**Hand-over after the customer visit: palletizing cell**

The customer packs dry food. Two people per shift lift cartons onto pallets by hand, and the customer can no longer fill those jobs. They want a stand-alone palletizing cell with a small collaborative robot arm that one operator can look after. We expect to sell 40 a year, in the middle of the market, so cost matters but isn't everything.

**Work**
- Cartons of 400 x 300 mm, 250 mm high, up to 7.5 kg, arrive one by one at the rear end.
- One pallet stands on each long side, 144 mm high: mostly 1200 x 800 mm, some 1200 x 1000 mm.
- Loaded height is up to 1.5 m. Patterns change, so cartons must go down in any order within a layer.
- Arm rating: 12 kg at the flange, gripper included, and 1300 mm reach.
- The tool flange follows ISO 9409-1-50-4-M6, because the customer owns other tools.
- Two shifts a day.

**Site**
- Floor space without pallets: 2.2 x 2.0 m. Mass: 400 kg at most.
- The cell is moved between lines by a forklift with forks 140 mm wide and 50 mm thick, at 400 mm centres.
- Supply: one 230 V, 10 A socket, and air at 6 bar.
- Cardboard dust and daily wet wiping: IP54.
- There is no fence. Operators come from the control end and change pallets at the sides. Anyone coming close must make the arm stop.
- The operator stands, with the screen about 1 m up. The mains switch height follows EN 60204-1 (600 to 1900 mm).

**Our side**
- We are sheet-metal and machine builders, and we make the arm ourselves so that we can service it.
- Our press brake folds 1250 mm at most.
- There is no money for moulds or dies at this number.

---

**1. An arm between the pallets**

A gantry over both pallets would be 2 x 1000 = 2000 mm wide inside its legs, and the floor limit is 2000 in all. An arm on a narrow base fits. The base is 670 wide, because every millimetre of width is taken from the reach. The links are 636 and 558 mm, and the wrist adds 106: 1300 together.

**2. Shoulder height: fixed at 1360 mm**

The far corner carton on a 1200 x 800 pallet has its middle 1091 mm from the arm's vertical axis.
- First layer: the wrist is at 144 + 250 + 214 = 608, which is 752 below the shoulder. It reaches √(1194² - 752²) + 106 = 1033, or 1045 with the 153 mm side offset. That is 46 short.
- Top layer: a carton lifted 50 mm clear over its neighbours puts the wrist at 1500 + 300 + 214 = 2014. At that corner the wrist can be 690 above the shoulder, so the shoulder must be at 1324 or more.

No fixed height serves both at a full 1.5 m. A lift column would, but it adds a seventh driven axis with guides and brake to a mid-priced cell. I keep the pedestal and grip the corner cartons of the first layer off centre. Five layers of 250 mm end at 1394, though, and a shoulder at 1218 to 1298 would serve those. If the customer stacks no higher, which has to be asked, the pedestal must come down by 62 mm or more.

**3. Six joints in three sizes**

All have a strain wave reducer of ratio 100 and a frameless 48 V motor.

| Joint | Load | Rated / peak, N m | Speed |
|---|---|---|---|
| J1 | acceleration only | 281 / 433 | 120°/s |
| J2 | 12 x 9.81 x 1.3 = 153, plus about 139 for the arm: 292 | 281 / 433 | 120°/s |
| J3 | 12 x 9.81 x 0.664 = 78, plus about 40 | 140 / 204 | 180°/s |
| J4 | tool down: 12 x 9.81 x 0.106 = 12.5, plus about 3 | 35 / 98 | 180°/s |
| J5 | carton 100 mm off centre: about 7 | 35 / 98 | 180°/s |
| J6 | tool down: acceleration only | 35 / 98 | 180°/s |

The large motor gives 4.3 x 100 = 430 N m before losses, so the reducer sets the 281. One size throughout would be simpler, but the large drive's bought parts weigh 4.0 kg against 0.7. Three of them in the wrist would add 9.9 x 9.81 x 1.2 = 117 N m at J2.

J1 and J2 also bear a tilt estimated at 550 N m. Their crossed roller bearing is 139 mm across and is screwed to the housing itself.

**4. Hollow drives, built as cartridges**

Two power wires, a bus lead and the camera's lead pass through a 12 mm tube in each rotor. The 10 mm air tube doesn't fit beside them and runs outside.

On power loss a sprung pin catches a six-pointed star on the rotor. The star is clamped by a spring and slips at 6 N m at J1 and J2, which is 600 at the joint, twice the 292. It can turn up to 60° before it is caught: 0.6° at the joint, or 14 mm at full reach.

**5. Links and ports**

The upper link is a 110 x 4 tube of 6061 welded to turned ends. At J2's peak, 433 N m on 34.1 cm³ is 13 MPa.

Each large port has twelve M4 screws, which hold it together, and six 6 mm pins, which take moment and torque. On the worst pin the tilt puts 2 x 550 / (6 x 0.066) = 2.8 kN, and J1's peak torque 433 / (6 x 0.066) = 1.1 kN square to it: 3.0 kN together, or 106 MPa in the pin and about 3000 / (6 x 6) = 83 MPa on its hole in the casting. The fatigue of these holes and of the link's welds has to be worked out. Pins without play need holes reamed through both pieces together, so the two stay a pair.

**6. The arm's moment bypasses the cabinet**

The cabinet is 2 mm sheet. A frame of 12 mm plates and 60 mm tubes therefore stands in its middle bay, between the pedestal's 20 mm sole and a pad under the deck. At an estimated 600 N m, each row of four M12 bolts takes 600 / 0.184 = 3.3 kN.

The feet are 286 mm from the middle: 350 x 9.81 x 0.286 = 982 N m holds the cell down.

**7. Base**

Bare 304 stands the wet wiping. The deck is 4 mm sheet in two pressings of 890 mm, which suits the brake. Under the deck at 130 mm lie 60 mm rails and 4 mm fork channels, which leaves pockets 62 high and 200 wide. Two 120 mm beams at the rear locate the pallets.

**8. Cabinet, console and scanner**

Three bays, 300 deep, hold the isolator, drive supply and controller; the load frame and air; and the rail-mounted switchgear with the 24 V supply. The console slopes at 47°, with the middle of its screen 977 mm up. A laser scanner on the post watches the control end and part of the sides.

**9. Gripper and air**

Thirty-six cups of 38 mm sit under a shallow aluminium chamber. At the switch's -30 kPa a cup holds 0.03 x 1134 = 34 N, so 7.5 x 9.81 = 74 N hangs on three at rest. How many a leaky carton needs at full pace is to be tested. Self-closing valves shut those that overhang. The gripper weighs an estimated 3.4 kg and leaves 8.6 for the carton.

Two self-retracting spirals, one in the middle bay and one behind the wrist, give out tube as the joints turn.

**10. Supply and stopping**

A 48 V supply feeds the arm, held under 30 A (1440 W). Stop button and scanner act in two channels on a safety relay, which opens two contactors in series and the line that feeds gate drivers and brakes.

**Making**
- Housings, elbow and arm foot: A356, sand cast and machined. Patterns are affordable at 40 to 120 a year; dies aren't.
- Covers, bands and hose holders: PA12, printed from powder, without moulds.
- Drive cases and flanges: 6061, turned, then drilled in jigs.
- Cabinet, base and post: 304, laser cut and folded. The pedestal's top plate is faced after welding, so that the arm stands true.
- Bought: reducers, motors, bearings, electrics, scanner, panel PC, vacuum parts.

**Assembly and service**
1. Weld the base; add the feet, each with its sleeve, and the beams.
2. Bolt on the bays, with the load frame in the middle one; fit the wired backplates.
3. Bolt the pedestal on from below; add post and console; hang the doors.
4. Ream each port with its spigot while both are bare, and mark the pair.
5. Build each drive as a cartridge and push it in from the housing's mouth. Brake, encoders and board go in from the top.
6. Build the arm from the foot outwards, threading the harness; close ports and caps, and clamp each link's hose on as the link is fitted.
7. Fit the tool head with its gripper already on it, then the air tube; test earth, leaks and stopping distance.

A drive board is reached by taking off one cap; the brake lies under the board.

**Check**
- 1200 x 800 pallet: missed by 46 mm at the first layer's far corner; that carton is gripped off centre. Higher layers are within reach.
- 1200 x 1000 pallet: missed. The far corners of at least the two lowest layers are out of reach, and so are those of the top layer when a carton must be lifted over its neighbours. Would the customer pay for a lift column, which must sink into the middle bay where the load frame stands, and whose stroke and mass have to be worked out, or do without this pallet?
- 1.5 m load, any order: above the first layer, within reach on the 800 pallet; the forearm's clearance over the load is to be tested.
- 7.5 kg carton: met, 8.6 by estimate.
- Pick-up: a carton behind the beams is 850 + 200 - 17 = 1033 from the axis, within 1045 if the belt is at least 144 mm up; the customer must tell us its height.
- 12 kg at 1300 mm: held within J2's peak, but 4% over its all-day torque. On the 800 pallet about 265 N m is expected. Two-shift heating is to be tested, and the reducers' life worked out. The controller holds the cubic mean of J2's torque over a cycle under 281 N m, which may cost pace near full reach.
- Tool flange: met, four M6 on 50 mm, 31.5 mm recess.
- Floor space: met, 1914 x 1730 mm. The scanners still to come at the beams' ends may stand out (2000 - 1730) / 2 = 135 mm each.
- Mass: met by estimate, 350 kg.
- Forks: met, pockets at 400 mm centres. Common pallet trucks with 85 mm forks don't fit.
- Supply: met, 1.8 of 2.3 kW if the power factor is over 0.8, and 6 bar.
- IP54: missed at the pedestal's top, where the air tube has 1.5 mm of play all round and the arm cable 1 mm, open to the cabinet. Both need seals, which aren't in the model yet. The rest is to be tested.
- Stopping for people: missed at the rear end and along the rear part of both sides. The post cuts the scanner's 270° to about 250°, so it doesn't see most of the two pallet places. There the arm stops only on contact, sensed by motor current. Each beam's outer end must get a scanner too, on a safety relay with inputs for all three, whose stop holds until it is reset by hand, because a loaded pallet hides a person. How the three fields close round both pallets, and from where whoever resets the stop can see behind the loads, has to be worked out; this adds cost.
- Screen: met, 977 mm. Mains switch: met at 603.5 mm with the feet at their nominal height. Screwed in by more than 3.5 mm, they would bring it under 600, so a 14 mm sleeve on each foot's thread stops it at the nominal height; the cell is levelled by screwing feet out, also where welding and folding leave the switch too low.
- Brake length: met, 890 mm. No moulds or dies: met.
- Cost: not costed; due before release.
- Other trade-offs: the doors swing over the left pallet's place, so a loaded pallet there must go first. The joints have no hard stops; the controller limits them. That these limits are safety-rated, as ISO 10218-1 asks, must be shown, or stops added.

The model that follows has neither the two scanners with their relay nor a lift column yet. I hold back its release until the two scanners and the seals are in, the open sums are done and the customer has answered.

design.py (build123d, millimetres) builds the pieces and their assembly, and ends with product, the parts list, where each made piece names the folder of its shop programs. Its other words: bodies: what moves as one, the first standing still; joins: how the copies of a body hold; joints: a tree, each at 0 in the pose drawn; stops: copies that meet at the end of a range; loops: pins that close a linkage; couples: gears, screws, belts and cables; cables: drawn only; order: each copy with the way it comes from, and how far; show: about six seconds of the product at work; yearly: how many are made in a year; spec: the ratings, loads, sizes and flows of such a product; drives: what moves each axis; tools: tool points with their payload; tolerances: datums, sizes and fits that matter, by piece. Part 1 of 5:

FILE: design.py
"""Cobot palletizing cell: a six-axis, 12 kg, 1300 mm arm with a vacuum gripper on a stainless base, cabinet, pedestal and console."""
import math
from collections import defaultdict
from dataclasses import dataclass
from functools import cache

from build123d import *


# ---------------------------------------------------------------- base
BASE_REAR, BASE_FRONT, DECK_SEAM = 730, -1064, -170  # the deck is two pressings, as the brake is 1250 long
BASE_HALF, DECK_HALF = 335, 305
BASE_LOW, BASE_CREASE, DECK_Z, DECK_T = 10, 75, 130, 4
REAR_PLATE_T, FRONT_PLATE_T = 10, 4
FORK_Y, FORK_W, FORK_TOP = (30, -370), 200, 62  # for a forklift or a low pallet truck
TUBE, TUBE_WALL, TUBE_VENT, RAIL_X = 60, 4, 6, 150  # rails under the deck and posts of the load frame
FOOT_PLATE, FOOT_PLATE_T, FOOT_PLATE_Z, FOOT_M = 90, 12, 24, 12  # levelling feet under the corners
BEAM, BEAM_WALL, BEAM_IN, BEAM_OUT, BEAM_Z, BEAM_CAP_T = 120, 4, 110, 865, 72, 3
BEAM_BOLT_X, BEAM_BOLT_Z, BEAM_KEY_HOLE, BEAM_PAD_X = (150, 270), (-27, 27), 20, 810

# ---------------------------------------------------------------- cabinet
SHEET, SHEET_R = 2, 2
BAY, BAY_Y = 490, (430, -60, -550)  # rear, middle, front
CABINET_HALF, CABINET_H, CABINET_LIP, JAMB = 150, 507, 40, 28
CABINET_TOP = DECK_Z + CABINET_H
BAY_BOLTS, WAY, WAY_R = (100, 180), (120, 80), 20  # bolts into the deck, cable way through the walls
DOOR_X, DOOR_W, DOOR_H, DOOR_Z, DOOR_T, DOOR_DEPTH = -170, 486, 476, 386, 1.5, 15
PIVOT_IN, PIVOT_BACK, DOOR_OPEN = 9, 8, 90  # pivot from the door's edge and face
LUG_T, LUG_R, HINGE_PIN, DOOR_WASHER_T, DOOR_SPACER_L, DOOR_END_PLAY = 4, 7.5, 5, 1, 6, 1
GASKET_LINE, GASKET_W, GASKET_T, GASKET_SQUEEZE = (224, 222), 12, 6, 1.5  # half width and height of the seal's middle line
STAY_Z, STAY_W, STAY_T, STAY_PIN, STAY_PLAY = 182, 16, 3, 6, 0.2  # door stay
STAY_ON_DOOR, STAY_ON_BAR, STAY_BAR, RIB = (12, 130), (32, 175), (20, 10), (420, 16, 8)  # its pins, from the pivot; the bar and the rib that hold them
EARTH_ON_WALL, EARTH_ON_DOOR = (-110, 560), (-180, 520)  # studs: across and up
LOCK_IN, LOCK_Z, LOCK_FLAT, LOCK_HEAD = 42, (-137, 156), 20, 28
VENT, VENT_T, VENT_Y, VENT_Z, VENT_HOLE, FAN, FAN_PITCH = 122, 14, 15, (-122, 144), 88, 92, 82.5
FRAME_W, FRAME_L, FRAME_T, FRAME_POST = 236, 430, 12, (80, 175)  # load frame in the middle bay
FRAME_BOLT_X, FRAME_BOLT_Y, FRAME_WAY, PAD_WAY = 92, (-115, -40, 40, 115), (136, 200), (90, 200)  # the air tube's spiral stretches up through the frame's way
BACKPLATE_W, BACKPLATE_H, BACKPLATE_T, BACKPLATE_GAP, BACKPLATE_BOLTS, STANDOFF_D = 410, 400, 4, 12, (190, 185), 7.1
MAINS_AT, ISOLATOR_AT, MAIN_EARTH_AT, BOND_AT = (-60, -170), (0, 220), (20, -170), (20, -110)  # on the rear wall, the isolator at the height of EN 60204-1
REGULATOR_AT, REGULATOR, REGULATOR_SCREWS, AIR_AT = (0, 40), 50, (32, 15), (90, -170)  # outside, on the middle bay's back
SPIRAL_R, SPIRAL_PITCH, SPIRAL_TURNS = 25, 22, 10  # the air tube's reserve in the middle bay, drawn out from its closed length
CLIP_AT, CLIP_W, CLIP_T, CLIP_LINER, CLIP_SCREW, CLIP_END = (40, 118), 12, 1, 1.5, 19, 25  # the P-clip that holds its foot on the load frame

# ---------------------------------------------------------------- pedestal
PEDESTAL_Y, PEDESTAL_W, PEDESTAL_L, MOUNT_Z = -42, 220, 314, 1190
SOLE_W, SOLE_L, SOLE_T = 280, 444, 20
CORE_W, CORE_L, CORE_WALL, TOP_T = 150, 300, 5, 11  # the arm's four bolts end inside the core
SHELL_SCREW_X, SHELL_SCREW_Y = 26, 72
ARM_Y = 17
ARM_CABLE_AT, AIR_TUBE_AT, GROMMET_HOLE, GUIDE_HOLE = (0, -76), (22, -102), 20, 28
ARM_CABLE_X = -40  # it rises on the doors' side, clear of the spiral

# ---------------------------------------------------------------- post and console
POST_BACK, POST_SIDE, POST_FRONT, POST_HALF, POST_FACE_HALF, POST_TOP = -795, -865, -920, 135, 93, 806
POST_LAP, POST_SCREW_IN, POST_SCREW_Z = 24, 12, (236, 500, 764)
POST_PLATE_T, POST_BOLTS = 8, ((-100, -822), (100, -822), (-65, -890), (65, -890))
EMBLEM_Z, EMBLEM_SCREWS, EMBLEM_T = 468, (75, 73), 4
SCANNER_Z, SCANNER_W, SCANNER_D, SCANNER_H, SCANNER_EARS, SCANNER_PLATE_T = 262, 100, 112, 150, (60, 54), 3
SCANNER_SCREWS, SCANNER_CABLE_HOLE = (30, 40), 16
CONSOLE_HALF, CONSOLE_TOP, CONSOLE_SLOPE, CONSOLE_SLOPE_L = 224, 1085, 47, 328
CONSOLE_RIDGE, CONSOLE_BACK, CONSOLE_BEVEL, CONSOLE_KNEE, CONSOLE_HEEL = -724, -552, 31, 960, -694
CONSOLE_LAP, CONSOLE_SCREW_X = 26, (-180, 0, 180)
CHEEK_T, CHEEK_PROUD, CHEEK_ROUND = 20, 9, 4
CHEEK_SCREWS = ((-600, 1040), (-715, 1040), (-900, 845), (-720, 845))  # from inside
SCREEN_W, SCREEN_H, SCREEN_T, SCREEN_DOWN, SCREEN_CUT, SCREEN_GLASS = 418, 250, 6, 147, (390, 222), (384, 204)
STICK_AT, STICK, STICK_BUTTON_X, STICK_HOLE, STICK_HOLE_D = (-62, -655), (140, 46, 22), -44, (-170, -715), 14

# ---------------------------------------------------------------- arm
POSE = (12, 27.5, 153.5, 0)  # turn of the shoulder, lean of upper arm and forearm from upright, heading of the gripper
UPPER_ARM, FOREARM, FLANGE = 636, 558, 113
GAP = 1  # between a housing and the link that it drives
ARM_BASE_H, ARM_BASE_R, ARM_BASE_RIM, ARM_BOLT_R, ARM_POCKET, ARM_DOWEL = 76, 98, 12, 85, 22, 8
PLUG_Z, PLUG_FACE, PLUG_POCKET, PLUG_CORNER, PLUG_HOLE = 34, 75, 54, 10, 20
UPPER_TUBE_R, FORE_TUBE_R, LINK_WALL, LINK_SPIGOT = 55, 45, 4, 10
ROOT_L, NECK_L, CUFF_L = 80, 40, 20
ELBOW_DROP, ELBOW_L, ELBOW_CORNER, ELBOW_FULL, ELBOW_WALL = 64, 84, 5, 2.7, 4.5
BAND_T, BAND_GRIP, PORT_STEP, SPIGOT_RIM = 1.6, 0.15, 1.2, 9
FIT, PORT_FIT, PORT_PIN_SUNK = 0.02, 0.06, 0.3  # a side: pilots, spigots in castings; a shear pin under its band
BEARING_GRIP, PIN_GRIP = 0.01, 0.02  # across: press of the rotor bearings, and of the arm's pins in through holes

# What all six joints share: rotor bearings, cable tube, brake, encoders and drive board
HUB_Z, SEAL_Z, SEAL_W, COLLAR_Z, PILOT, PIN_D, PIN_L = 6.5, 2, 4, 1.5, 2, 4, 12
DOWEL_SLOT_L = 5  # the output bearing takes the flange's dowel in a radial slot
FRONT_BEARING, REAR_BEARING, TUBE_BEARING = (35, 47, 7), (25, 37, 7), (15, 21, 4)  # 6807, 6805, 6702
CABLE_TUBE_D, CABLE_TUBE_NECK, CABLE_TUBE_BORE, CABLE_TUBE_Z, SHAFT_BORE, COLLAR_D, WAVE_PCD = 15, 14.8, 12, 0.5, 17, 39, 28
CUP_PILOT, RETAINING_RING, RETAINING_GROOVE = 1.5, (43, 49, 1), 1.1  # the flexspline's boss in its recess; the ring over the front bearing, and its groove's width
PLATE_T, PLATE_RIM_T, PLATE_LIP = 6, 5, 1
STAR_Z, STAR_T, STAR_TIP, STAR_ROOT, STAR_POINTS = 1.5, 2, 23, 18, 6
STAR_SPRING, STAR_COLLAR_D, BEARING_SPRING = (25.4, 33), 28.5, (31, 36.6, 1)  # the star's spring is fitted STAR_Z high; the bearing's as given
DISC_SPRINGS = {"Main": (1.25, 1.9, 1800), "Elbow": (1, 1.8, 850)}  # thickness, free height, N as fitted
SHAFT_FLATS, STAR_WASHER_T, RING_NUT_D, RING_NUT_T = 22.5, 1, 31, 3.5
ENCODER_D, ENCODER_BORE, ENCODER_SPIGOT, MOTOR_ENCODER_T, ENCODER_T, SET_SCREW, SET_SCREW_ANGLE = 30, 16.4, (21, 1.5), 2.5, 5, (3, 6), 145
READER_R, READER_H, READER_GAP = 11.25, 0.9, 0.4  # the readers' chips on the board, and the air between chip and ring
STANDOFF_R, STANDOFF_L, STANDOFF_ANGLES = 32, 12, (60, 180, 300)
SOLENOID_ANGLE, BRAKE_PIN_R, BRAKE_STROKE, SOLENOID_FOOT, SOLENOID_SCREWS = 120, 21.7, 3, 4, (31, 7)
LEAD_ANGLE, BUSH_WALL, BUSH_H, BOARD_T, BOARD_BORE, BOARD_NOTCH = 240, 0.6, 1.5, 1.6, 16, (14, 15)
TERMINAL_AT, TERMINAL_H, BUS_PLUG_AT, BUS_PLUG_H, BRAKE_PLUG = (-23, 6), 6, (19, 7), 7.3, (0, 29)  # screw terminals and mated bus plugs, one each side of y = 0
CAP_TOP_T, CAP_FLOOR, CAP_RIB, SLEEVE_T, SLEEVE_LAP = 3, 3, 2.4, 1.6, 3
SLEEVE_PLAY, CAST_PLAY = 0.4, 1  # a side: the mid cover's sleeve in the cap, and in the housing's cast bore
CORD, CORD_GROOVE, CORD_IN, LIP_GRIP = 2.4, (3, 1.7), 1.3, 0.3  # sponge cords of the covers: groove's width and depth, place on the rim


@dataclass(frozen=True)
class DriveStage:
    """A drive board, and the motor leads that go with it."""
    name: str
    amps: int  # all day
    radius: float
    flat: float
    plug_y: float
    plug_pitch: float
    lead_d: float
    lead_hole: float


MAIN = DriveStage("Main", amps=17, radius=48, flat=42, plug_y=-38.5, plug_pitch=10.5, lead_d=2.3, lead_hole=6.5)
WRIST = DriveStage("Wrist", amps=5, radius=37.5, flat=31, plug_y=-30, plug_pitch=3.5, lead_d=1.6, lead_hole=5)


@dataclass(frozen=True)
class JointSize:
    """One size of joint. z runs from the housing's mouth, where the output is, to the cap; the port looks along +x."""
    name: str
    radius: float
    neck: float  # mouth to the port's axis
    port: float  # axis to the port's face
    top: float
    wall: float
    blend: float
    rim: tuple  # height of the housing's slanted rim opposite the port and at the port
    trim: tuple  # the same for the mid cover
    crown: float  # radius of the cap's edge
    band: float  # width of the band over the port's screws
    port_r: float  # this and all below is inside
    port_screws: tuple  # thread, length, count
    port_pin: int  # diameter of the shear pins, one between every second pair of screws
    skirt_r: float
    seal_r: float
    pass_r: float
    ring: float  # height of the ring that the gear case is screwed to
    case_t: float
    case_screws: tuple  # thread, length, count, circle
    bearing: tuple  # outer diameter, inner ring's diameter, width, pilots' diameters for output flange and gear case
    output_screws: tuple
    gear: int  # size of the strain wave set
    spline: tuple  # outer diameter, width, pitch diameter, cup length, pilot diameter
    spline_screws: tuple
    spline_grip: float
    boss: tuple  # flexspline's boss: diameter, height, bore
    boss_screws: tuple
    wave_screw: int
    motor: tuple  # outer diameter, stack, end winding, air gap diameter, rotor bore, bare rim
    case_r: float
    floor: float
    grams: tuple  # strain wave set, output bearing, stator, rotor
    torque: tuple  # motor all day, joint rated, joint peak
    winding: tuple  # rpm, A all day, A at peak
    stage: DriveStage
    star_spring: str

    wide = property(lambda s: s.bearing[0] > s.case_screws[3])  # the case screws pass through the output bearing too
    inner_top = property(lambda s: HUB_Z + s.bearing[2])
    outer_top = property(lambda s: s.inner_top - 0.5)
    seat = property(lambda s: s.outer_top + s.case_t)
    spline_z = property(lambda s: s.inner_top + s.spline[3])
    motor_z = property(lambda s: s.spline_z + s.spline[1])
    front_z = property(lambda s: s.motor_z + PILOT + 1.4)
    front_top = property(lambda s: s.front_z + FRONT_BEARING[2])
    steady_z = property(lambda s: s.front_z - 1.5 - TUBE_BEARING[2])
    stack_z = property(lambda s: s.motor_z + s.floor + 1 + s.motor[2])
    plate_top = property(lambda s: s.stack_z + s.motor[1] + s.motor[2] + 1 + PLATE_T)
    rear_z = property(lambda s: s.plate_top - PLATE_LIP - BEARING_SPRING[2] - REAR_BEARING[2])
    board_z = property(lambda s: s.plate_top + STANDOFF_L)
    board_top = property(lambda s: s.board_z + BOARD_T)
    shaft_end = property(lambda s: s.board_z - READER_H - READER_GAP - MOTOR_ENCODER_T + ENCODER_SPIGOT[1])
    post_top = property(lambda s: s.board_top + STANDOFF_L)
    tube_top = property(lambda s: s.board_top + READER_H + READER_GAP + ENCODER_T)
    plate_r = property(lambda s: (s.motor[0] / 2 + s.case_r) / 2)
    lead_r = property(lambda s: (s.motor[0] - s.stage.lead_hole) / 2 - 1)
    band_r = property(lambda s: s.radius - BAND_T)


LARGE = JointSize("Large", radius=74, neck=93, port=102, top=190, wall=4.5, blend=14, rim=(110, 174), trim=(138, 180), crown=8, band=12,
                  port_r=66, port_screws=(4, 14, 12), port_pin=6, skirt_r=70, seal_r=65, pass_r=58.5, ring=19, case_t=7, case_screws=(5, 35, 12, 127),
                  bearing=(139, 106, 22, 48, 112), output_screws=(8, 20, 8, 84), gear=32, spline=(110, 14, 81.3, 23.8, 85), spline_screws=(5, 40, 12, 100), spline_grip=8,
                  boss=(52, 7, 26), boss_screws=(8, 16, 8, 40), wave_screw=25, motor=(100, 28, 6, 75, 62, 2.5), case_r=57, floor=15,
                  grams=(890, 2100, 720, 310), torque=(4.3, 281, 433), winding=(2000, 17, 27), stage=MAIN, star_spring="Main")
MEDIUM = JointSize("Medium", radius=60, neck=84, port=84, top=156, wall=4, blend=12, rim=(98, 148), trim=(116, 152), crown=8, band=12,
                   port_r=53.5, port_screws=(4, 12, 8), port_pin=6, skirt_r=57, seal_r=52.5, pass_r=49.2, ring=15, case_t=6, case_screws=(4, 16, 12, 106),
                   bearing=(88, 62, 18, 34, 88), output_screws=(6, 20, 8, 50), gear=25, spline=(85, 10, 63.5, 21.8, 67), spline_screws=(4, 50, 12, 75), spline_grip=7,
                   boss=(40, 5.5, 20), boss_screws=(6, 14, 8, 30), wave_screw=20, motor=(85, 23, 5.5, 63, 51, 2.2), case_r=48.5, floor=12.5,
                   grams=(420, 580, 465, 190), torque=(2.4, 140, 204), winding=(3000, 17, 25), stage=MAIN, star_spring="Elbow")
SMALL = JointSize("Small", radius=45, neck=49, port=56, top=124, wall=4, blend=3, rim=(70, 102), trim=(84, 108), crown=8, band=9,
                  port_r=39.5, port_screws=(3, 10, 6), port_pin=4, skirt_r=42.5, seal_r=38.5, pass_r=36.1, ring=12.5, case_t=4, case_screws=(3, 12, 8, 78.5),
                  bearing=(70, 52, 13, 26, 70), output_screws=(4, 14, 8, 40), gear=20, spline=(70, 7.5, 50.8, 21.3, 54), spline_screws=(3, 45, 12, 62), spline_grip=7,
                  boss=(32, 4.5, 16), boss_screws=(5, 12, 8, 24), wave_screw=16, motor=(60, 10, 4.5, 43, 33, 1.8), case_r=35.5, floor=12.5,
                  grams=(260, 270, 140, 54), torque=(0.5, 35, 98), winding=(3000, 3.5, 9), stage=WRIST, star_spring="Wrist")
RATIO = 100
TRAVEL = (270, 180, 166, 180, 180, 270)  # degrees each way from upright, of the bare arm; in the cell the controller's limits keep it off pedestal and cabinet
SPEED = (120, 120, 180, 180, 180, 180)  # degrees a second
PAYLOAD = 12  # gripper and carton together

# ---------------------------------------------------------------- tool head, gripper and hose
HEAD_L = FLANGE - SMALL.neck - GAP
HEAD_ROOM_R, HEAD_FLOOR, TOOL_BOARD_R, TOOL_STANDOFF_R = 36, 18, 34, 28
TOOL_PCD, TOOL_RECESS, TOOL_DOWEL = 50, 31.5, 6  # ISO 9409-1-50-4-M6
SOCKET_Z, SOCKET_L = (-20, -38), 24
TOOL_PLUGS, IO_PLUG = ((-7, -9), (7, -9), (-7, 8)), (18, 9)  # plus, minus and bus; the sockets' plugs
CAMERA_W, CAMERA_H, CAMERA_REACH, CAMERA_Z, CAMERA_LENS, CAMERA_WALL, CAMERA_SCREW_Z = 46, 46, 124, -33, 104, 3, 9  # behind the head
CAMERA_LEAD_HOLE, CAMERA_GROMMET_L = 8, 9  # the grommet seals the head round the camera's lead
ADAPTER_R, ADAPTER_T, ADAPTER_PCD = 45, 10, 74
GRIP_L, GRIP_W, GRIP_CORNER, GRIP_WALL, LID_H, LID_T, TRAY_H, TRAY_T = 370, 170, 14, 4, 22, 5, 40, 5
GRIP_GASKET_T, GRIP_GAP, BONDED_SEAL = 1, 0.85, (6.7, 11, 1)  # the gasket, free and squeezed; seals under the adapter's screws
GRIP_SCREW_X, GRIP_SCREW_IN, GRIP_BOSS_R, GRIP_FILLET = (-125, -45, 45, 125), 5.5, 6, 9.5
CUP_PITCH, CUPS, CUP_D, CUP_H, CUP_THREAD = 40, (9, 4), 38, 28, (9.73, 0.907)  # G1/8
EJECTOR_X, EJECTOR_Z, AIR_THREAD = -156, 20, (13.16, 1.337)  # G1/4
EJECTOR_D, VALVE, EXHAUST_THREAD, EXHAUST_BORE, SILENCER_L = 26, (28, 26, 34), (20.96, 1.814), 15, 30  # G1/2
SWITCH_X, SWITCH_L, GLAND_X, GLAND_L, GLAND_THREAD, TOOL_LEAD_D = 100, 32, 72, 18, (10, 1), 4  # on the gripper's far wall
HOSE_D, AIR_D, STRAP_W, STRAP_T, HOLDER_FOOT, HOLDER_RING = 36, 10, 18, 0.8, 4, 6
UPPER_STRAPS, UPPER_HOSE_ANGLE = (120, 358), -78  # along the link, and round it
FORE_STRAPS, FORE_HOSE_ANGLE = (36, 378), 255
HOSE_BORE, HOSE_PITCH, HOSE_RIB, HOLDER_L, HOLDER_LUG = 29, 9, 2.5, 12, 10  # the length that swings over the elbow is smooth
HOSE_PLUG_L, HOSE_PLUG_GRIP = 8, 0.4  # a plug in each end of the hose holds the air tube
WRIST_SPIRAL_AT, WRIST_SPIRAL_PITCH, WRIST_SPIRAL_TURNS = (205, 0, 45), 11, 6  # the air tube's reserve behind the wrist

# ---------------------------------------------------------------- standard screws; the arm's are class 12.9, and go in with thread locker
PITCH = {3: 0.5, 4: 0.7, 5: 0.8, 6: 1, 8: 1.25, 10: 1.5, 12: 1.75, 16: 2}
CLEAR = {3: 3.4, 4: 4.5, 5: 5.5, 6: 6.6, 8: 9, 10: 11, 12: 13.5}
HEAD_D = {3: 5.5, 4: 7, 5: 8.5, 6: 10, 8: 13, 10: 16, 12: 18}
KEY = {3: 2.5, 4: 3, 5: 4, 6: 5, 8: 6, 10: 8, 12: 10}
CLINCH_HOLE, CLINCH_BODY, WIRE_ENTRY = {4: 5.4, 5: 6.4}, {4: 7.9, 5: 8.7}, (26.5, 0, 2.8)  # clinch nuts; where its wire enters a ring terminal
SUNK = 0.4  # a countersunk head lies this far under a round face
UP, DOWN = (Align.CENTER, Align.CENTER, Align.MIN), (Align.CENTER, Align.CENTER, Align.MAX)
X, Y, Z = Vector(1, 0, 0), Vector(0, 1, 0), Vector(0, 0, 1)


# ================================================================ features that many pieces use
@dataclass(frozen=True)
class Bore:
    """A drilled hole. With a pitch it is tapped and d is the thread; a blind thread's drill goes on past it."""
    at: Vector
    along: Vector
    d: float
    depth: float
    pitch: float = 0
    blind: bool = False
    sink: float = 0
    ream: bool = False

    core = property(lambda b: round((b.d - b.pitch - 0.2 * b.ream) * 20) / 20)
    drilled = property(lambda b: b.depth + (2.5 * b.pitch + 0.5 * b.ream) * b.blind)
    point = property(lambda b: 0.3 * b.core * b.blind)


def tapped(at, along, m, depth, blind=False):
    return Bore(Vector(at), Vector(along), m, depth, PITCH[m], blind)


def clearance(at, along, m, depth, sunk=None):
    return Bore(Vector(at), Vector(along), CLEAR[m], depth, sink=0 if sunk is None else 2.24 * m + 2 * sunk)


def drill(bores):
    """Cuts the holes from the part that is being built."""
    tools = []
    for b in bores:
        r, lead = b.d / 2, 1 if b.sink else 0.5
        mouth = [(b.sink / 2 + lead, -lead), (r, b.sink / 2 - r)] if b.sink else [(r, -lead)]
        end = [(b.core / 2, b.depth), (b.core / 2, b.drilled)] if b.blind else []
        outline = [(0, -lead), *mouth, (r, b.depth), *end, (0, b.drilled + b.point)]
        tools.append(Plane(b.at, z_dir=b.along) * Solid.revolve(Face(Wire.make_polygon([(x, 0, z) for x, z in outline])), 360, Axis.Z))
    add(tools, mode=Mode.SUBTRACT)


def polar(r, angle, z=0):
    return Vector(r * math.cos(math.radians(angle)), r * math.sin(math.radians(angle)), z)


def circle_of(pcd, count, z=0, start=0):
    return [polar(pcd / 2, start + 360 * k / count, z) for k in range(count)]


def corners(a, b):
    return [(i * a, j * b) for i in (-1, 1) for j in (-1, 1)]


def half_section(*points):
    """Half the section of a round piece, from (radius, z) corners; a third number chamfers that corner."""
    with BuildSketch(Plane.XZ) as section:
        Polygon(*chamfered(points), align=None)
    return section.sketch


def chamfered(points):
    out = []
    for k, (r, z, *size) in enumerate(points):
        for a, b, *_ in (points[k - 1], points[(k + 1) % len(points)]) if size else ():
            f = size[0] / math.hypot(a - r, b - z)
            out.append((r + (a - r) * f, z + (b - z) * f))
        out += [] if size else [(r, z)]
    area = sum(a[0] * b[1] - a[1] * b[0] for a, b in zip(out, out[1:] + out[:1]))
    return out if area > 0 else out[::-1]


def inset(points, by, closed=False):
    """The line through the points, moved to its left."""
    pts, out = [Vector(*p) for p in points], []
    for k, p in enumerate(pts):
        sides = [(pts[k - 1], p)] * (closed or k > 0) + [(p, pts[(k + 1) % len(pts)])] * (closed or k < len(pts) - 1)
        normals = [Z.cross(b - a).normalized() for a, b in sides]
        q = p + (normals[0] + normals[-1]) * (by / (1 + normals[0].dot(normals[-1])))
        out.append((q.X, q.Y))
    return out


def folded(plane, points, t=SHEET, r=SHEET_R):
    """Section of a bent sheet: its outer face runs through the points and turns left at each bend."""
    inner = inset(points, t)
    with BuildSketch(plane) as section:
        with BuildLine():
            FilletPolyline(*points, radius=r + t)
            FilletPolyline(*inner, radius=r)
            Line(points[0], inner[0])
            Line(points[-1], inner[-1])
        make_face()
    return section.sketch


def box_section(plane, w, h, wall):
    with BuildSketch(plane) as section:
        RectangleRounded(w, h, 2 * wall)
        RectangleRounded(w - 2 * wall, h - 2 * wall, wall, mode=Mode.SUBTRACT)
    return section.sketch


def make_ring(bore, outside, height):
    with BuildPart() as ring:
        Cylinder(outside / 2, height, align=UP)
        Hole(bore / 2)
    return ring.part


# ================================================================ joints
def port_frame(s):
    """On the face of a housing's port, looking out of it."""
    return Plane((s.port, 0, s.neck), x_dir=Z, z_dir=X).location


def slant(s, heights, lift=0):
    """The slanted plane of a rim."""
    far, near = heights
    return Plane((0, 0, (far + near) / 2 + lift), z_dir=(far - near, 0, 2 * s.radius))


def port_screw_ways(s):
    return [polar(1, 360 * (k + 0.5) / s.port_screws[2]) for k in range(s.port_screws[2])]


def port_pin_ways(s):
    return [polar(1, 360 * k / s.port_screws[2]) for k in range(1, s.port_screws[2], 2)]


def port_bores(s, frame):
    """Round a port whose face is the frame's z = 0: countersunk holes for the screws, and reamed ones for the pins that take moment and torque."""
    plane, depth = Plane(frame), s.band_r - s.port_r + 0.5
    mouth = lambda way: plane.from_local_coords(way * s.band_r - Z * s.band / 2)
    inward = lambda way: plane.origin - plane.from_local_coords(way)
    return ([clearance(mouth(way), inward(way), s.port_screws[0], depth, SUNK) for way in port_screw_ways(s)]
            + [Bore(mouth(way), inward(way), s.port_pin, depth, ream=True) for way in port_pin_ways(s)])


def spigot_bores(s, z):
    """Threads and pin holes round a spigot whose shoulder is at z."""
    mouth, depth = lambda way: way * s.port_r + Z * (z - s.band / 2), SPIGOT_RIM + 0.5
    return [tapped(mouth(way), -way, s.port_screws[0], depth) for way in port_screw_ways(s)] + [Bore(mouth(way), -way, s.port_pin - PIN_GRIP, depth, ream=True) for way in port_pin_ways(s)]


def case_screw_seat(s):
    """Their heads bear on the gear case's flange, or lie sunk in a wide output bearing."""
    return HUB_Z + 1 + s.case_screws[0] if s.wide else s.outer_top - PILOT


def case_screw_places(s, z):
    return circle_of(s.case_screws[3], s.case_screws[2], z, 180 / s.case_screws[2])


def housing_bores(s):
    m, length = s.case_screws[:2]
    return [tapped(p, Z, m, case_screw_seat(s) + length - s.seat + 2 * PITCH[m], True) for p in case_screw_places(s, s.seat)] + port_bores(s, port_frame(s))


@cache
def housing_skin(s, stock=0):
    """Barrel and port, blended, under the slanted rim; stock lengthens the three ends."""
    with BuildPart() as skin:
        with Locations((0, 0, -s.radius)):
            Cylinder(s.radius, s.top + 2 * s.radius, align=UP, rotation=(0, 0, 180))
        with Locations(Location((0, 0, s.neck), (0, 90, 0))):
            Cylinder(s.radius - PORT_STEP, s.port + stock, align=UP)
        fillet([e for e in skin.edges() if e.geom_type not in (GeomType.LINE, GeomType.CIRCLE)], s.blend)
        split(bisect_by=slant(s, s.rim, stock), keep=Keep.BOTTOM)
        split(bisect_by=Plane.XY.offset(-stock), keep=Keep.TOP)
    return skin.part


@cache
def housing_room(s, stock=0, reach=0):
    """The hollow: skirt, screw ring, barrel and port. stock narrows what is machined, reach runs on past the three ends."""
    inside, ring_top = s.radius - s.wall, s.seat + s.ring
    with BuildPart() as branch:
        with Locations(Location((0, 0, s.neck), (0, 90, 0))):
            Cylinder(inside - PORT_STEP, s.port - s.band, align=UP)
            Cylinder(s.port_r - stock, s.port + 1 + reach, align=UP)
        Cylinder(s.radius, ring_top, align=UP, mode=Mode.SUBTRACT)
    with BuildPart() as room:
        revolve(half_section((0, -1 - reach), (s.skirt_r - stock, -1 - reach), (s.skirt_r - stock, s.seat - stock), (s.pass_r - stock, s.seat - stock), (s.pass_r - stock, ring_top),
                             (inside, ring_top), (inside, s.rim[1] + 1 + reach), (0, s.rim[1] + 1 + reach)), Axis.Z)
        add(branch.part)
    return room.part


def make_housing(s):
    with BuildPart() as housing:
        add(housing_skin(s))
        add(housing_room(s), mode=Mode.SUBTRACT)
        with BuildSketch(Plane(port_frame(s))):  # seat of the band
            Circle(s.radius + s.blend + 5)
            Circle(s.band_r, mode=Mode.SUBTRACT)
        extrude(amount=-s.band, mode=Mode.SUBTRACT)
        Cone(s.skirt_r + 0.5, s.skirt_r, 0.5, align=UP, mode=Mode.SUBTRACT)  # lead-ins
        with Locations(port_frame(s)):
            Cone(s.port_r, s.port_r + 0.5, 0.5, align=DOWN, mode=Mode.SUBTRACT)
        drill(housing_bores(s))
    return housing.part


def cord_line(s, heights):
    """The plane of a rim, and the half axes of the ellipse on which its sealing cord lies."""
    rim, r = slant(s, heights), s.radius - s.wall + CORD_IN
    return Plane(rim.origin, x_dir=Y.cross(rim.z_dir), z_dir=rim.z_dir), r / rim.z_dir.Z, r


def make_cover_seal(s, heights, side):
    """side: 1 in the mid cover's lower groove, -1 in its upper one."""
    plane, a, b = cord_line(s, heights)
    plane = plane.offset(side * (CORD_GROOVE[1] - CORD / 2))
    with BuildPart() as seal:
        with BuildLine(plane) as line:
            EllipticalCenterArc((0, 0), a, b, 0, arc_size=360)
        with BuildSketch(Plane(line.line @ 0, z_dir=line.line % 0)):
            Circle(CORD / 2)
        sweep(path=line.line)
    return seal.part


def make_mid_cover(s):
    sleeve = s.radius - s.wall - SLEEVE_PLAY
    with BuildPart() as band:
        Cylinder(s.radius, s.top, align=UP)
        split(bisect_by=slant(s, s.rim), keep=Keep.TOP)
        split(bisect_by=slant(s, s.trim), keep=Keep.BOTTOM)
    with BuildPart() as cover:
        Cylinder(sleeve, s.top, align=UP)  # the sleeve centres it in the cap
        split(bisect_by=slant(s, s.rim), keep=Keep.TOP)
        Cylinder(s.radius - s.wall - CAST_PLAY, s.top, align=UP)  # and laps into the housing
        split(bisect_by=slant(s, s.rim, -SLEEVE_LAP), keep=Keep.TOP)
        split(bisect_by=slant(s, s.trim, min(SLEEVE_LAP, s.top - s.trim[1] - CAP_TOP_T - 1)), keep=Keep.BOTTOM)
        add(band.part)
        Cylinder(sleeve - SLEEVE_T, s.top, align=UP, mode=Mode.SUBTRACT)
        for heights, side in ((s.rim, 1), (s.trim, -1)):  # grooves of the sealing cords
            (plane, a, b), half = cord_line(s, heights), CORD_GROOVE[0] / 2
            with BuildSketch(plane):
                Ellipse(a + half, b + half)
                Ellipse(a - half, b - half, mode=Mode.SUBTRACT)
            extrude(amount=side * CORD_GROOVE[1], mode=Mode.SUBTRACT)
    return cover.part


def make_cap(s):
    with BuildPart() as ribs:  # from each screw well to the wall, over the mid cover's sleeve
        with Locations((0, 0, s.post_top + 1)), PolarLocations(STANDOFF_R, len(STANDOFF_ANGLES), STANDOFF_ANGLES[0]):
            Box(s.radius - s.wall + 1 - STANDOFF_R, CAP_RIB, s.top - CAP_TOP_T - s.post_top - 0.5, align=(Align.MIN, Align.CENTER, Align.MIN))
        split(bisect_by=slant(s, s.trim, SLEEVE_LAP + 1), keep=Keep.TOP)
    with BuildPart() as cap:
        with BuildSketch(Plane.XZ) as section:
            Rectangle(s.radius, s.top, align=Align.MIN)
            fillet(section.vertices().group_by(Axis.X)[-1].sort_by(Axis.Y)[-1], s.crown)
            with BuildSketch(mode=Mode.SUBTRACT) as room:
                Rectangle(s.radius - s.wall, s.top - CAP_TOP_T, align=Align.MIN)
                fillet(room.vertices().group_by(Axis.X)[-1].sort_by(Axis.Y)[-1], 1)
        revolve(axis=Axis.Z)
        split(bisect_by=slant(s, s.trim), keep=Keep.TOP)
        add(ribs.part)
        with Locations(*[polar(STANDOFF_R, a, s.post_top) for a in STANDOFF_ANGLES]):  # screw wells; the heads seal on their nylon floors
            Cylinder(4.4, s.top - s.post_top - 1, align=UP)
            Cylinder(CLEAR[3] / 2, s.top, align=UP, mode=Mode.SUBTRACT)
            with Locations((0, 0, CAP_FLOOR)):
                Cylinder(3.1, s.top, align=UP, mode=Mode.SUBTRACT)
    return cap.part


def make_band(s):
    """Springs over a port and hides its screws."""
    with BuildPart() as band:
        Cylinder(s.radius - BAND_GRIP, s.band, align=DOWN)
        Hole(s.band_r - BAND_GRIP)
        Box(s.radius + 1, 1, s.band, align=(Align.MIN, Align.CENTER, Align.MAX), mode=Mode.SUBTRACT)
    return band.part


def spline_screw_seat(s):
    return s.motor_z + s.spline_grip - s.spline_screws[1]


def spline_screw_wells(s, z):
    """Counterbores for the spline's screws, from a face at z."""
    m, _, count, pcd = s.spline_screws
    return [Bore(p, Z, HEAD_D[m] + 0.7, spline_screw_seat(s) - z) for p in circle_of(pcd, count, z)]


def gear_case_bores(s):
    m, _, count, pcd = s.spline_screws
    low = s.outer_top - PILOT
    return [clearance(p, Z, m, s.spline_z - s.outer_top) for p in circle_of(pcd, count, s.outer_top)] + [clearance(p, Z, s.case_screws[0], s.seat - low) for p in case_screw_places(s, low)]


def make_gear_case(s):
    """Holds the output bearing and the circular spline apart and in line; its flange is screwed into the housing."""
    low, bore, body, flange = s.outer_top - PILOT, s.spline[4] / 2 + FIT, s.spline[0] / 2, s.skirt_r - PORT_FIT
    with BuildPart() as case:
        revolve(half_section((s.bearing[4] / 2 + FIT, low, 0.3), (flange, low, 0.5), (flange, s.seat, 1), (body, s.seat), (body, s.spline_z, 0.5),
                             (bore, s.spline_z, 0.4), (bore, s.outer_top, 0.4), (s.bearing[4] / 2 + FIT, s.outer_top)), Axis.Z)
        drill(gear_case_bores(s))
        if s.wide:
            drill(spline_screw_wells(s, s.outer_top))
    return case.part


def plate_screw_places(s, z):
    return circle_of(2 * s.plate_r, 6, z, 30)


def motor_case_bores(s):
    m, _, count, pcd = s.spline_screws
    return ([tapped(p, Z, m, s.spline_grip + 2 * PITCH[m], True) for p in circle_of(pcd, count, s.motor_z)]
            + [tapped(p, -Z, 3, 6.5, True) for p in plate_screw_places(s, s.plate_top - PLATE_RIM_T)])


def make_motor_case(s, groove=True):
    """Stator support. The front bearing locates the rotor: it sits in the floor, between a shoulder and a retaining ring."""
    top, floor, recess = s.plate_top - PLATE_RIM_T, s.motor_z + s.floor, s.motor_z + PILOT + 0.2
    stator, seat, pilot = s.motor[0] / 2 + 0.025, FRONT_BEARING[1] / 2 - BEARING_GRIP / 2, s.spline[4] / 2 + FIT
    winding = s.motor[0] / 2 - s.motor[5] + 0.8
    with BuildPart() as case:
        revolve(half_section((pilot, s.motor_z, 0.4), (s.case_r, s.motor_z, 0.5), (s.case_r, top, 0.5), (stator, top, 0.4), (stator, s.stack_z), (winding, s.stack_z),
                             (winding, floor), (seat, floor, 0.3), (seat, s.front_z), (seat - 1.5, s.front_z), (seat - 1.5, recess), (pilot, recess)), Axis.Z)
        if groove:
            with Locations((0, 0, s.front_top)):
                Cylinder(RETAINING_RING[1] / 2, RETAINING_GROOVE, align=UP, mode=Mode.SUBTRACT)
        drill(motor_case_bores(s))
    return case.part


def solenoid_screw_places(z):
    return [Vector(SOLENOID_SCREWS[0], k * SOLENOID_SCREWS[1], z).rotate(Axis.Z, SOLENOID_ANGLE) for k in (-1, 1)]


def end_plate_bores(s):
    threads = [polar(STANDOFF_R, a, s.plate_top) for a in STANDOFF_ANGLES] + solenoid_screw_places(s.plate_top)
    return ([clearance(p, -Z, 3, PLATE_T) for p in plate_screw_places(s, s.plate_top)] + [tapped(p, -Z, 3, PLATE_T) for p in threads]
            + [Bore(polar(s.lead_r, LEAD_ANGLE, s.plate_top), -Z, s.stage.lead_hole, PLATE_T)])


def make_end_plate(s):
    """Closes the motor and carries brake and board; the rear rotor bearing slides in it against a wave washer."""
    seat, pilot, rim, low = REAR_BEARING[1] / 2 + FIT, s.motor[0] / 2, s.plate_top - PLATE_RIM_T, s.plate_top - PLATE_T
    with BuildPart() as plate:
        revolve(half_section((seat, s.rear_z, 0.3), (seat + 2.5, s.rear_z, 0.3), (seat + 2.5, low), (pilot, low, 0.3), (pilot, rim), (s.case_r, rim), (s.case_r, s.plate_top, 0.4),
                             (seat - 1.5, s.plate_top), (seat - 1.5, s.plate_top - PLATE_LIP), (seat, s.plate_top - PLATE_LIP)), Axis.Z)
        drill(end_plate_bores(s))
    return plate.part


def rotor_shaft_bores(s):
    return [tapped(p, Z, 3, s.wave_screw - s.front_z + s.spline_z + 1, True) for p in circle_of(WAVE_PCD, 4, s.front_z)]


def shaft_thread(s):
    """Where the M25 x 1 thread for the brake's ring nut runs out."""
    return s.plate_top + STAR_Z + STAR_T


def shaft_flats(s):
    """Where the two flats end that key the brake's collar and washer."""
    return s.plate_top - STAR_COLLAR_T - 0.3


def make_rotor_shaft(s):
    front, rear, pilot, bore = FRONT_BEARING[0] / 2 + BEARING_GRIP / 2, REAR_BEARING[0] / 2 + BEARING_GRIP / 2, TUBE_BEARING[1] / 2 - FIT / 2, SHAFT_BORE / 2
    magnets, seat, spigot, neck = s.stack_z - 2, s.motor[4] / 2 - 0.015, ENCODER_SPIGOT[0] / 2 - FIT, s.shaft_end - ENCODER_SPIGOT[1]
    shoulder = [(COLLAR_D / 2, magnets - 2), (seat + 2, magnets - 2), (seat + 2, magnets)] if seat > COLLAR_D / 2 else [(COLLAR_D / 2, magnets)]
    with BuildPart() as shaft:
        revolve(half_section((bore, s.front_z - 1.5, 1), (pilot, s.front_z - 1.5, 0.3), (pilot, s.front_z), (front, s.front_z, 0.4), (front, s.front_top), (COLLAR_D / 2, s.front_top), *shoulder,
                             (seat, magnets), (seat, s.stack_z + s.motor[1], 0.5), (rear + 1.8, s.stack_z + s.motor[1]), (rear + 1.8, s.rear_z), (rear, s.rear_z), (rear, neck, 0.5),
                             (spigot, neck), (spigot, s.shaft_end, 0.3), (bore, s.shaft_end, 0.3)), Axis.Z)
        with Locations((0, 0, shaft_flats(s))), PolarLocations(SHAFT_FLATS / 2, 2, 90):
            Box(rear, 2 * rear, STANDOFF_L, align=(Align.MIN, Align.CENTER, Align.MIN), mode=Mode.SUBTRACT)
        drill(rotor_shaft_bores(s))
    return shaft.part


def output_dowel_place(s, z):
    return polar(s.output_screws[3] / 2, 180 / s.output_screws[2], z)


def output_flange_bores(s):
    m, _, count, pcd = s.output_screws
    return ([clearance(p, -Z, m, HUB_Z + GAP) for p in circle_of(pcd, count, HUB_Z)] + [Bore(output_dowel_place(s, HUB_Z), -Z, PIN_D - PIN_GRIP, HUB_Z + GAP, ream=True)] + spigot_bores(s, -GAP))

def make_output_flange(s):
    """Turns in the lip seal; its spigot goes into the next port."""
    low, spigot, collar, pilot, tube = -GAP - s.band, s.port_r - PORT_FIT, s.skirt_r - 0.7, s.bearing[3] / 2 - FIT, CABLE_TUBE_D / 2 + 0.025
    with BuildPart() as flange:
        revolve(half_section((s.port_r - SPIGOT_RIM, low, 0.5), (spigot, low, 0.8), (spigot, -GAP), (collar, -GAP), (collar, COLLAR_Z), (s.seal_r, COLLAR_Z), (s.seal_r, HUB_Z, 0.8),
                             (pilot, HUB_Z), (pilot, HUB_Z + PILOT, 0.4), (tube, HUB_Z + PILOT, 0.3), (tube, CABLE_TUBE_Z), (CABLE_TUBE_BORE / 2, CABLE_TUBE_Z),
                             (CABLE_TUBE_BORE / 2, -GAP, 0.8), (s.port_r - SPIGOT_RIM, -GAP)), Axis.Z)
        drill(output_flange_bores(s))
    return flange.part


def cable_tube_line(s):
    """The tube's outside over its bearing, as (radius, z): a lead-in to the seat, and a neck that passes freely through the bearing."""
    seat, end, neck = s.steady_z + TUBE_BEARING[2] + 0.5 - CABLE_TUBE_Z, s.tube_top - CABLE_TUBE_Z, CABLE_TUBE_NECK / 2
    return [(CABLE_TUBE_D / 2, seat), (neck, seat + 1.5), (neck, end - 1), (neck - 0.3, end)]


def make_cable_tube(s):
    """Lines the hollow rotor, and brings the output's angle to the encoder over the board."""
    with BuildPart() as tube:
        revolve(half_section((CABLE_TUBE_BORE / 2, 0), (CABLE_TUBE_D / 2, 0), *cable_tube_line(s), (CABLE_TUBE_BORE / 2, s.tube_top - CABLE_TUBE_Z)), Axis.Z)
    return tube.part


def make_cable_bush():
    """Lines an end of a cable tube; the leads slide on its rounded mouth."""
    r, bore = CABLE_TUBE_BORE / 2, CABLE_TUBE_BORE / 2 - 0.8
    with BuildPart() as bush:
        with BuildSketch(Plane.XZ) as section:
            Polygon(*chamfered([(bore, -8), (r, -8, 0.4), (r, 0), (r + 2.5, 0), (r + 2.5, BUSH_H), (bore, BUSH_H)]), align=None)
            fillet(section.vertices().group_by(Axis.Y)[-1].sort_by(Axis.X)[0], 2)
            fillet(section.vertices().group_by(Axis.Y)[-1].sort_by(Axis.X)[-1], 1)
        revolve(axis=Axis.Z)
    return bush.part


STAR_COLLAR_T = PLATE_LIP + BEARING_SPRING[2]


def make_keyed_ring(outside, t):
    """Its bore has the rotor shaft's two flats."""
    with BuildPart() as ring:
        with BuildSketch():
            Circle(outside / 2)
            with BuildSketch(mode=Mode.SUBTRACT):
                Circle(REAR_BEARING[0] / 2 + 0.15)
                Rectangle(outside, SHAFT_FLATS + 0.2, mode=Mode.INTERSECT)
        extrude(amount=t)
    return ring.part


def make_brake_collar():
    """Seat of the spring that presses the star against the washer: a disc spring, and in the wrist a wave spring.

    The star slips at 6 N m at J1 and J2, 2.9 at J3 and 0.8 in the wrist: twice what the loaded arm pushes back, and under the reducers' momentary limits."""
    return make_keyed_ring(STAR_COLLAR_D, STAR_COLLAR_T)


def make_star_washer():
    """The star's upper friction face. Being keyed, it passes no torque to the ring nut that sets the spring."""
    return make_keyed_ring(RING_NUT_D, STAR_WASHER_T)


def make_brake_star():
    with BuildPart() as star:
        with BuildSketch():
            with BuildLine():
                for k in range(STAR_POINTS):
                    tip, step = 360 * (k + 0.5) / STAR_POINTS, 360 / STAR_POINTS
                    Line(polar(STAR_TIP, tip - 4), polar(STAR_TIP, tip + 4))
                    ThreePointArc(polar(STAR_TIP, tip + 4), polar(STAR_ROOT, tip + step / 2), polar(STAR_TIP, tip + step - 4))
            make_face()
            Circle(REAR_BEARING[0] / 2 + 0.15, mode=Mode.SUBTRACT)
        extrude(amount=STAR_T)
    return star.part


def make_drive_board(s):
    """s is the smallest joint that it goes into."""
    r = s.stage.radius
    with BuildPart() as board:
        with BuildSketch():
            Circle(r)
            with Locations((s.stage.flat, 0)):  # the harness passes here
                Rectangle(r, 2 * r, align=(Align.MIN, Align.CENTER), mode=Mode.SUBTRACT)
            with Locations(polar(BOARD_NOTCH[1] + r / 2, SOLENOID_ANGLE)):  # the brake solenoid stands here
                RectangleRounded(r, BOARD_NOTCH[0], 3, rotation=SOLENOID_ANGLE, mode=Mode.SUBTRACT)
            with Locations(polar(s.lead_r + r / 2, LEAD_ANGLE)):  # the motor's leads come up here
                SlotCenterToCenter(r, s.stage.lead_hole, rotation=LEAD_ANGLE, mode=Mode.SUBTRACT)
            Circle(BOARD_BORE / 2, mode=Mode.SUBTRACT)
            with Locations(*[polar(STANDOFF_R, a) for a in STANDOFF_ANGLES]):
                Circle(1.6, mode=Mode.SUBTRACT)
        extrude(amount=BOARD_T)
    return board.part


# ---------------------------------------------------------------- bought parts of a joint
def race(s, play):
    """The line between the output bearing's rings, with the vee of its crossed rollers."""
    r, mid, vee = s.bearing[1] / 2 + play, HUB_Z + s.bearing[2] / 2, s.bearing[2] / 10
    return [(r, mid - vee), (r + vee, mid), (r, mid + vee)]


def inner_ring_threads(s):
    m, length, count, pcd = s.output_screws
    boss_m, boss_length, boss_count, boss_pcd = s.boss_screws
    return ([tapped(p, Z, m, length - HUB_Z - GAP + 1.5) for p in circle_of(pcd, count, HUB_Z)]
            + [tapped(p, -Z, boss_m, boss_length - s.boss[1] + 1.2) for p in circle_of(boss_pcd, boss_count, s.inner_top - CUP_PILOT)])


def make_inner_ring(s):
    """One recess centres the output flange and one the flexspline; both are ground with the race. The dowel's slot only clocks the flange."""
    r, bore, pilot, cup, floor = s.bearing[1] / 2, s.boss[2] / 2 + 0.5, s.bearing[3] / 2, s.boss[0] / 2, s.inner_top - CUP_PILOT
    under_case = [(r, s.outer_top - 0.5), (s.spline[4] / 2 - 2, s.outer_top - 0.5), (s.spline[4] / 2 - 2, s.inner_top)] if s.wide else [(r, s.inner_top)]
    with BuildPart() as ring:
        revolve(half_section((pilot, HUB_Z, 0.3), (r, HUB_Z), *race(s, 0), *under_case, (cup, s.inner_top, 0.3), (cup, floor), (bore, floor), (bore, HUB_Z + PILOT + 0.3), (pilot, HUB_Z + PILOT + 0.3)), Axis.Z)
        drill(inner_ring_threads(s))
        with BuildSketch(Plane(output_dowel_place(s, HUB_Z), x_dir=output_dowel_place(s, 0), z_dir=Z)):
            SlotOverall(DOWEL_SLOT_L, PIN_D)
        extrude(amount=PIN_L / 2 + 0.5, mode=Mode.SUBTRACT)
    return ring.part


def make_outer_ring(s):
    """The spline's screws hold a narrow ring. The wide one of J1 and J2, which bears a tilt of about 550 N m, is screwed to the housing."""
    m, _, count, pcd = s.case_screws if s.wide else s.spline_screws
    r, outside, low = s.bearing[1] / 2 + 0.1, s.bearing[0] / 2, HUB_Z + 0.5
    places = case_screw_places(s, low) if s.wide else circle_of(pcd, count, low)
    pilot = [(outside, s.outer_top - PILOT, 0.5), (s.bearing[4] / 2, s.outer_top - PILOT), (s.bearing[4] / 2, s.outer_top - 0.2, 0.4), (r, s.outer_top - 0.2)]
    with BuildPart() as ring:
        revolve(half_section((r, low), (outside, low, 0.5), *(pilot if s.wide else [(outside, s.outer_top, 0.6), (r, s.outer_top)]), *race(s, 0.1)[::-1]), Axis.Z)
        drill([clearance(p, Z, m, s.bearing[2]) for p in places])
        drill([Bore(p, Z, HEAD_D[m] + 0.7, case_screw_seat(s) - low) for p in places] if s.wide else spline_screw_wells(s, low))
    return ring.part


def make_flexspline(s):
    m, _, count, pcd = s.boss_screws
    r, t, low, boss = 0.4965 * s.spline[2], 0.012 * s.spline[2], s.inner_top, s.boss[0] / 2 - FIT / 2  # the fine teeth are drawn as smooth faces
    foot = low - CUP_PILOT
    with BuildPart() as cup:
        revolve(half_section((s.boss[2] / 2, foot), (boss, foot, 0.3), (boss, low + t), (r - t / 2, low + t, 3 * t), (r - t / 2, s.spline_z - t), (r, s.spline_z), (r, s.motor_z), (r - 1.5 * t, s.motor_z),
                             (r - 1.5 * t, low + 2 * t, 2.5 * t), (boss, low + 2 * t), (boss, foot + s.boss[1]), (s.boss[2] / 2, foot + s.boss[1])), Axis.Z)
        drill([clearance(p, Z, m, s.boss[1]) for p in circle_of(pcd, count, foot)])
    return cup.part


def make_circular_spline(s):
    m, _, count, pcd = s.spline_screws
    teeth, pilot, r = 0.501 * s.spline[2], s.spline[4] / 2, s.spline[0] / 2
    with BuildPart() as spline:
        revolve(half_section((teeth, s.spline_z - PILOT), (pilot, s.spline_z - PILOT, 0.3), (pilot, s.spline_z), (r, s.spline_z, 0.5), (r, s.motor_z, 0.5), (pilot, s.motor_z),
                             (pilot, s.motor_z + PILOT, 0.3), (teeth, s.motor_z + PILOT)), Axis.Z)
        drill([clearance(p, Z, m, s.spline[1]) for p in circle_of(pcd, count, s.spline_z)])
    return spline.part


def make_wave_generator(s):
    r, seat, top = 0.475 * s.spline[2], s.steady_z, s.motor_z - 0.3
    with BuildPart() as plug:
        revolve(half_section((TUBE_BEARING[1] / 2 - 1, s.spline_z), (r, s.spline_z, 0.5), (r, top), (0.93 * r, top), (0.93 * r, top - 2), (0.84 * r, top - 2), (0.84 * r, top), (COLLAR_D / 2, top),
                             (COLLAR_D / 2, s.front_z), (TUBE_BEARING[1] / 2, s.front_z), (TUBE_BEARING[1] / 2, seat), (TUBE_BEARING[1] / 2 - 1, seat)), Axis.Z)
        drill([clearance(p, Z, 3, s.front_z - s.spline_z) for p in circle_of(WAVE_PCD, 4, s.spline_z)])
    return plug.part


def make_stator(s):
    outside, stack, winding, gap, _, rim = s.motor
    with BuildPart() as stator:
        a, b = gap / 2 + 1.3, outside / 2 - rim
        revolve(half_section((a, -winding, 1.3), (b, -winding, 1.3), (b, 0), (outside / 2, 0), (outside / 2, stack), (b, stack), (b, stack + winding, 1.3), (a, stack + winding, 1.3),
                             (a, stack), (gap / 2, stack), (gap / 2, 0), (a, 0)), Axis.Z)
        with Locations((0, 0, stack / 2)), PolarLocations(gap / 2, 18):
            Box(2.4, 1.2, stack, mode=Mode.SUBTRACT)  # slot mouths
    return stator.part


def make_rotor(s):
    _, stack, _, gap, bore, _ = s.motor
    with BuildPart() as rotor:
        add(make_ring(bore, gap - 1.2, stack + 2))
        with PolarLocations(gap / 2 - 0.6, 20):
            Box(4, 0.5, stack + 2, align=UP, mode=Mode.SUBTRACT)  # between the magnets
    return rotor.part


def make_bearing_ring(size, outer):
    """One ring of a sealed ball bearing; the outer one takes in balls and seals."""
    a, b, width = size[0] / 2, size[1] / 2, size[2]
    r, ball = a + 0.32 * (b - a), 0.15 * (b - a)
    track = [(0, 0), (0, width / 2 - ball), (-ball, width / 2), (0, width / 2 + ball), (0, width)]
    with BuildPart() as ring:
        if outer:
            seal = b - 0.3 * (b - a)
            revolve(half_section(*[(r + 0.05 + dr, min(max(z, 0.3), width - 0.3)) for dr, z in track], (seal, width - 0.3), (seal, width), (b, width, 0.3), (b, 0, 0.3), (seal, 0), (seal, 0.3)), Axis.Z)
        else:
            revolve(half_section(*[(r + dr, z) for dr, z in track], (a, width, 0.3), (a, 0, 0.3)), Axis.Z)
    return ring.part


def make_lip_seal(s):
    with BuildPart() as seal:
        revolve(half_section((s.seal_r + 1, 0), (s.skirt_r + 0.1, 0), (s.skirt_r + 0.1, SEAL_W, 0.3), (s.skirt_r - 1, SEAL_W), (s.skirt_r - 1, 1), (s.seal_r + 1.6, 1), (s.seal_r + 1, 3.2), (s.seal_r - LIP_GRIP, 2.6)), Axis.Z)
    return seal.part


def make_disc_spring(name):
    a, b, t = STAR_SPRING[0] / 2, STAR_SPRING[1] / 2, DISC_SPRINGS[name][0]
    with BuildPart() as spring:
        revolve(half_section((a, 0), (a + 0.8, 0), (b, STAR_Z - t), (b, STAR_Z), (b - 0.8, STAR_Z), (a, t)), Axis.Z)
    return spring.part


def make_ring_nut():
    with BuildPart() as nut:
        add(make_ring(REAR_BEARING[0], RING_NUT_D, RING_NUT_T))
        with PolarLocations(RING_NUT_D / 2, 4):  # for the hook spanner
            Box(2.4, 3, RING_NUT_T, align=UP, mode=Mode.SUBTRACT)
    return nut.part


# Each encoder ring has two tracks on a steel back, of 32 and 31 pole pairs, 1.28 mm a pole. Their field dies away to e^(-pi z / 1.28):
# the other ring's reader, 2.9 mm off, gets 0.2 % of what its own gets at 0.4 mm
def make_motor_encoder_ring():
    """Bonded on the spigot at the shaft's end, clear of the ring nut."""
    r, seat = ENCODER_D / 2, ENCODER_SPIGOT[0] / 2
    with BuildPart() as ring:
        revolve(half_section((seat, 0, 0.3), (r, 0), (r, MOTOR_ENCODER_T), (ENCODER_BORE / 2, MOTOR_ENCODER_T), (ENCODER_BORE / 2, ENCODER_SPIGOT[1]), (seat, ENCODER_SPIGOT[1])), Axis.Z)
    return ring.part


def encoder_hub_threads():
    return [tapped((ENCODER_D / 2, 0, ENCODER_T - 2.2), -X, 3, (ENCODER_D - CABLE_TUBE_NECK) / 2 + 0.5)]


def make_output_encoder_ring():
    with BuildPart() as ring:
        add(make_ring(CABLE_TUBE_NECK + FIT, ENCODER_D, ENCODER_T))
        drill(encoder_hub_threads())
    return ring.part


def make_lead_bush(stage):
    return make_grommet(stage.lead_hole, stage.lead_hole - 2 * BUSH_WALL, PLATE_T, 0.8, 1)


def solenoid_bores():
    return [clearance((SOLENOID_SCREWS[0], k * SOLENOID_SCREWS[1], SOLENOID_FOOT), -Z, 3, SOLENOID_FOOT) for k in (-1, 1)]


def make_solenoid():
    with BuildPart() as solenoid:
        with Locations((SOLENOID_SCREWS[0] - 1, 0, 0)):
            Box(9, 20, SOLENOID_FOOT, align=UP)
        with Locations((BRAKE_PIN_R + 4, 0, SOLENOID_FOOT)):
            Box(8, 8, 3, align=UP)
        with Locations((BRAKE_PIN_R, 0, SOLENOID_FOOT)):
            Cylinder(5.5, 17, align=UP)
            Cylinder(2.05, 4, align=UP, mode=Mode.SUBTRACT)
            with Locations((0, 0, 4)):  # the armature's room
                Cylinder(3.55, 6 + BRAKE_STROKE, align=UP, mode=Mode.SUBTRACT)
        drill(solenoid_bores())
    return solenoid.part


def make_brake_pin():
    """Drawn pulled in, as when the arm has power; its spring drops it between the star's points."""
    with BuildPart() as pin:
        with Locations((BRAKE_PIN_R, 0, SOLENOID_FOOT)):
            Cylinder(2, 4 + BRAKE_STROKE, align=UP)
            with Locations((0, 0, 4 + BRAKE_STROKE)):
                Cylinder(3.5, 6, align=UP)
    return pin.part


def make_standoff():
    with BuildPart() as standoff:
        with BuildSketch():
            RegularPolygon(2.75, 6, major_radius=False, rotation=30)
        extrude(amount=STANDOFF_L)
        Cylinder(1.5, 4.5, align=DOWN)
        drill([tapped((0, 0, STANDOFF_L), -Z, 3, 7)])
    return standoff.part


# ================================================================ arm base and links
ARM_BOLT_ANGLES = (45, 135, 225, 315)


def arm_base_bores():
    return (port_bores(LARGE, Pos(0, 0, ARM_BASE_H)) + [clearance(polar(ARM_BOLT_R, a), Z, 10, ARM_BASE_RIM) for a in ARM_BOLT_ANGLES]
            + [Bore(polar(ARM_BOLT_R, a), Z, ARM_DOWEL + 0.02, 10, blind=True, ream=True) for a in (0, 180)]
            + [Bore(Vector(0, -PLUG_FACE, PLUG_Z), Y, PLUG_HOLE, PLUG_FACE - LARGE.port_r + 1.5, pitch=1.5)])


def arm_base_flare():
    """The cast flank, from the rim up to the band."""
    low, high = (ARM_BASE_R - 4, ARM_BASE_RIM), (LARGE.radius + 0.5, ARM_BASE_H - LARGE.band)
    return low, ((low[0] + high[0]) / 2 - 1.5, (low[1] + high[1]) / 2), high


def arm_base_pockets():
    """Outlines of the four bolt pockets and of the plug's pocket."""
    with BuildSketch() as pockets:
        with PolarLocations(ARM_BOLT_R + 15, 4, ARM_BOLT_ANGLES[0]):
            SlotCenterToCenter(30, ARM_POCKET)
        with Locations((0, -PLUG_FACE - 25)):
            RectangleRounded(PLUG_POCKET, 50, PLUG_CORNER)
    return pockets.sketch


def make_arm_base():
    low, mid, high = arm_base_flare()
    with BuildPart() as base:
        with BuildSketch(Plane.XZ):
            with BuildLine():
                ThreePointArc(low, mid, high)
                Polyline(high, (LARGE.band_r, high[1]), (LARGE.band_r, ARM_BASE_H), (LARGE.port_r + 0.5, ARM_BASE_H), (LARGE.port_r, ARM_BASE_H - 0.5), (LARGE.port_r, 0),
                         (ARM_BASE_R - 0.5, 0), (ARM_BASE_R, 0.5), (ARM_BASE_R, ARM_BASE_RIM), low)
            make_face()
        revolve(axis=Axis.Z)
        extrude([f.moved(Pos(0, 0, ARM_BASE_RIM)) for f in arm_base_pockets().faces()], ARM_BASE_H, dir=Z, mode=Mode.SUBTRACT)
        drill(arm_base_bores())
    return base.part
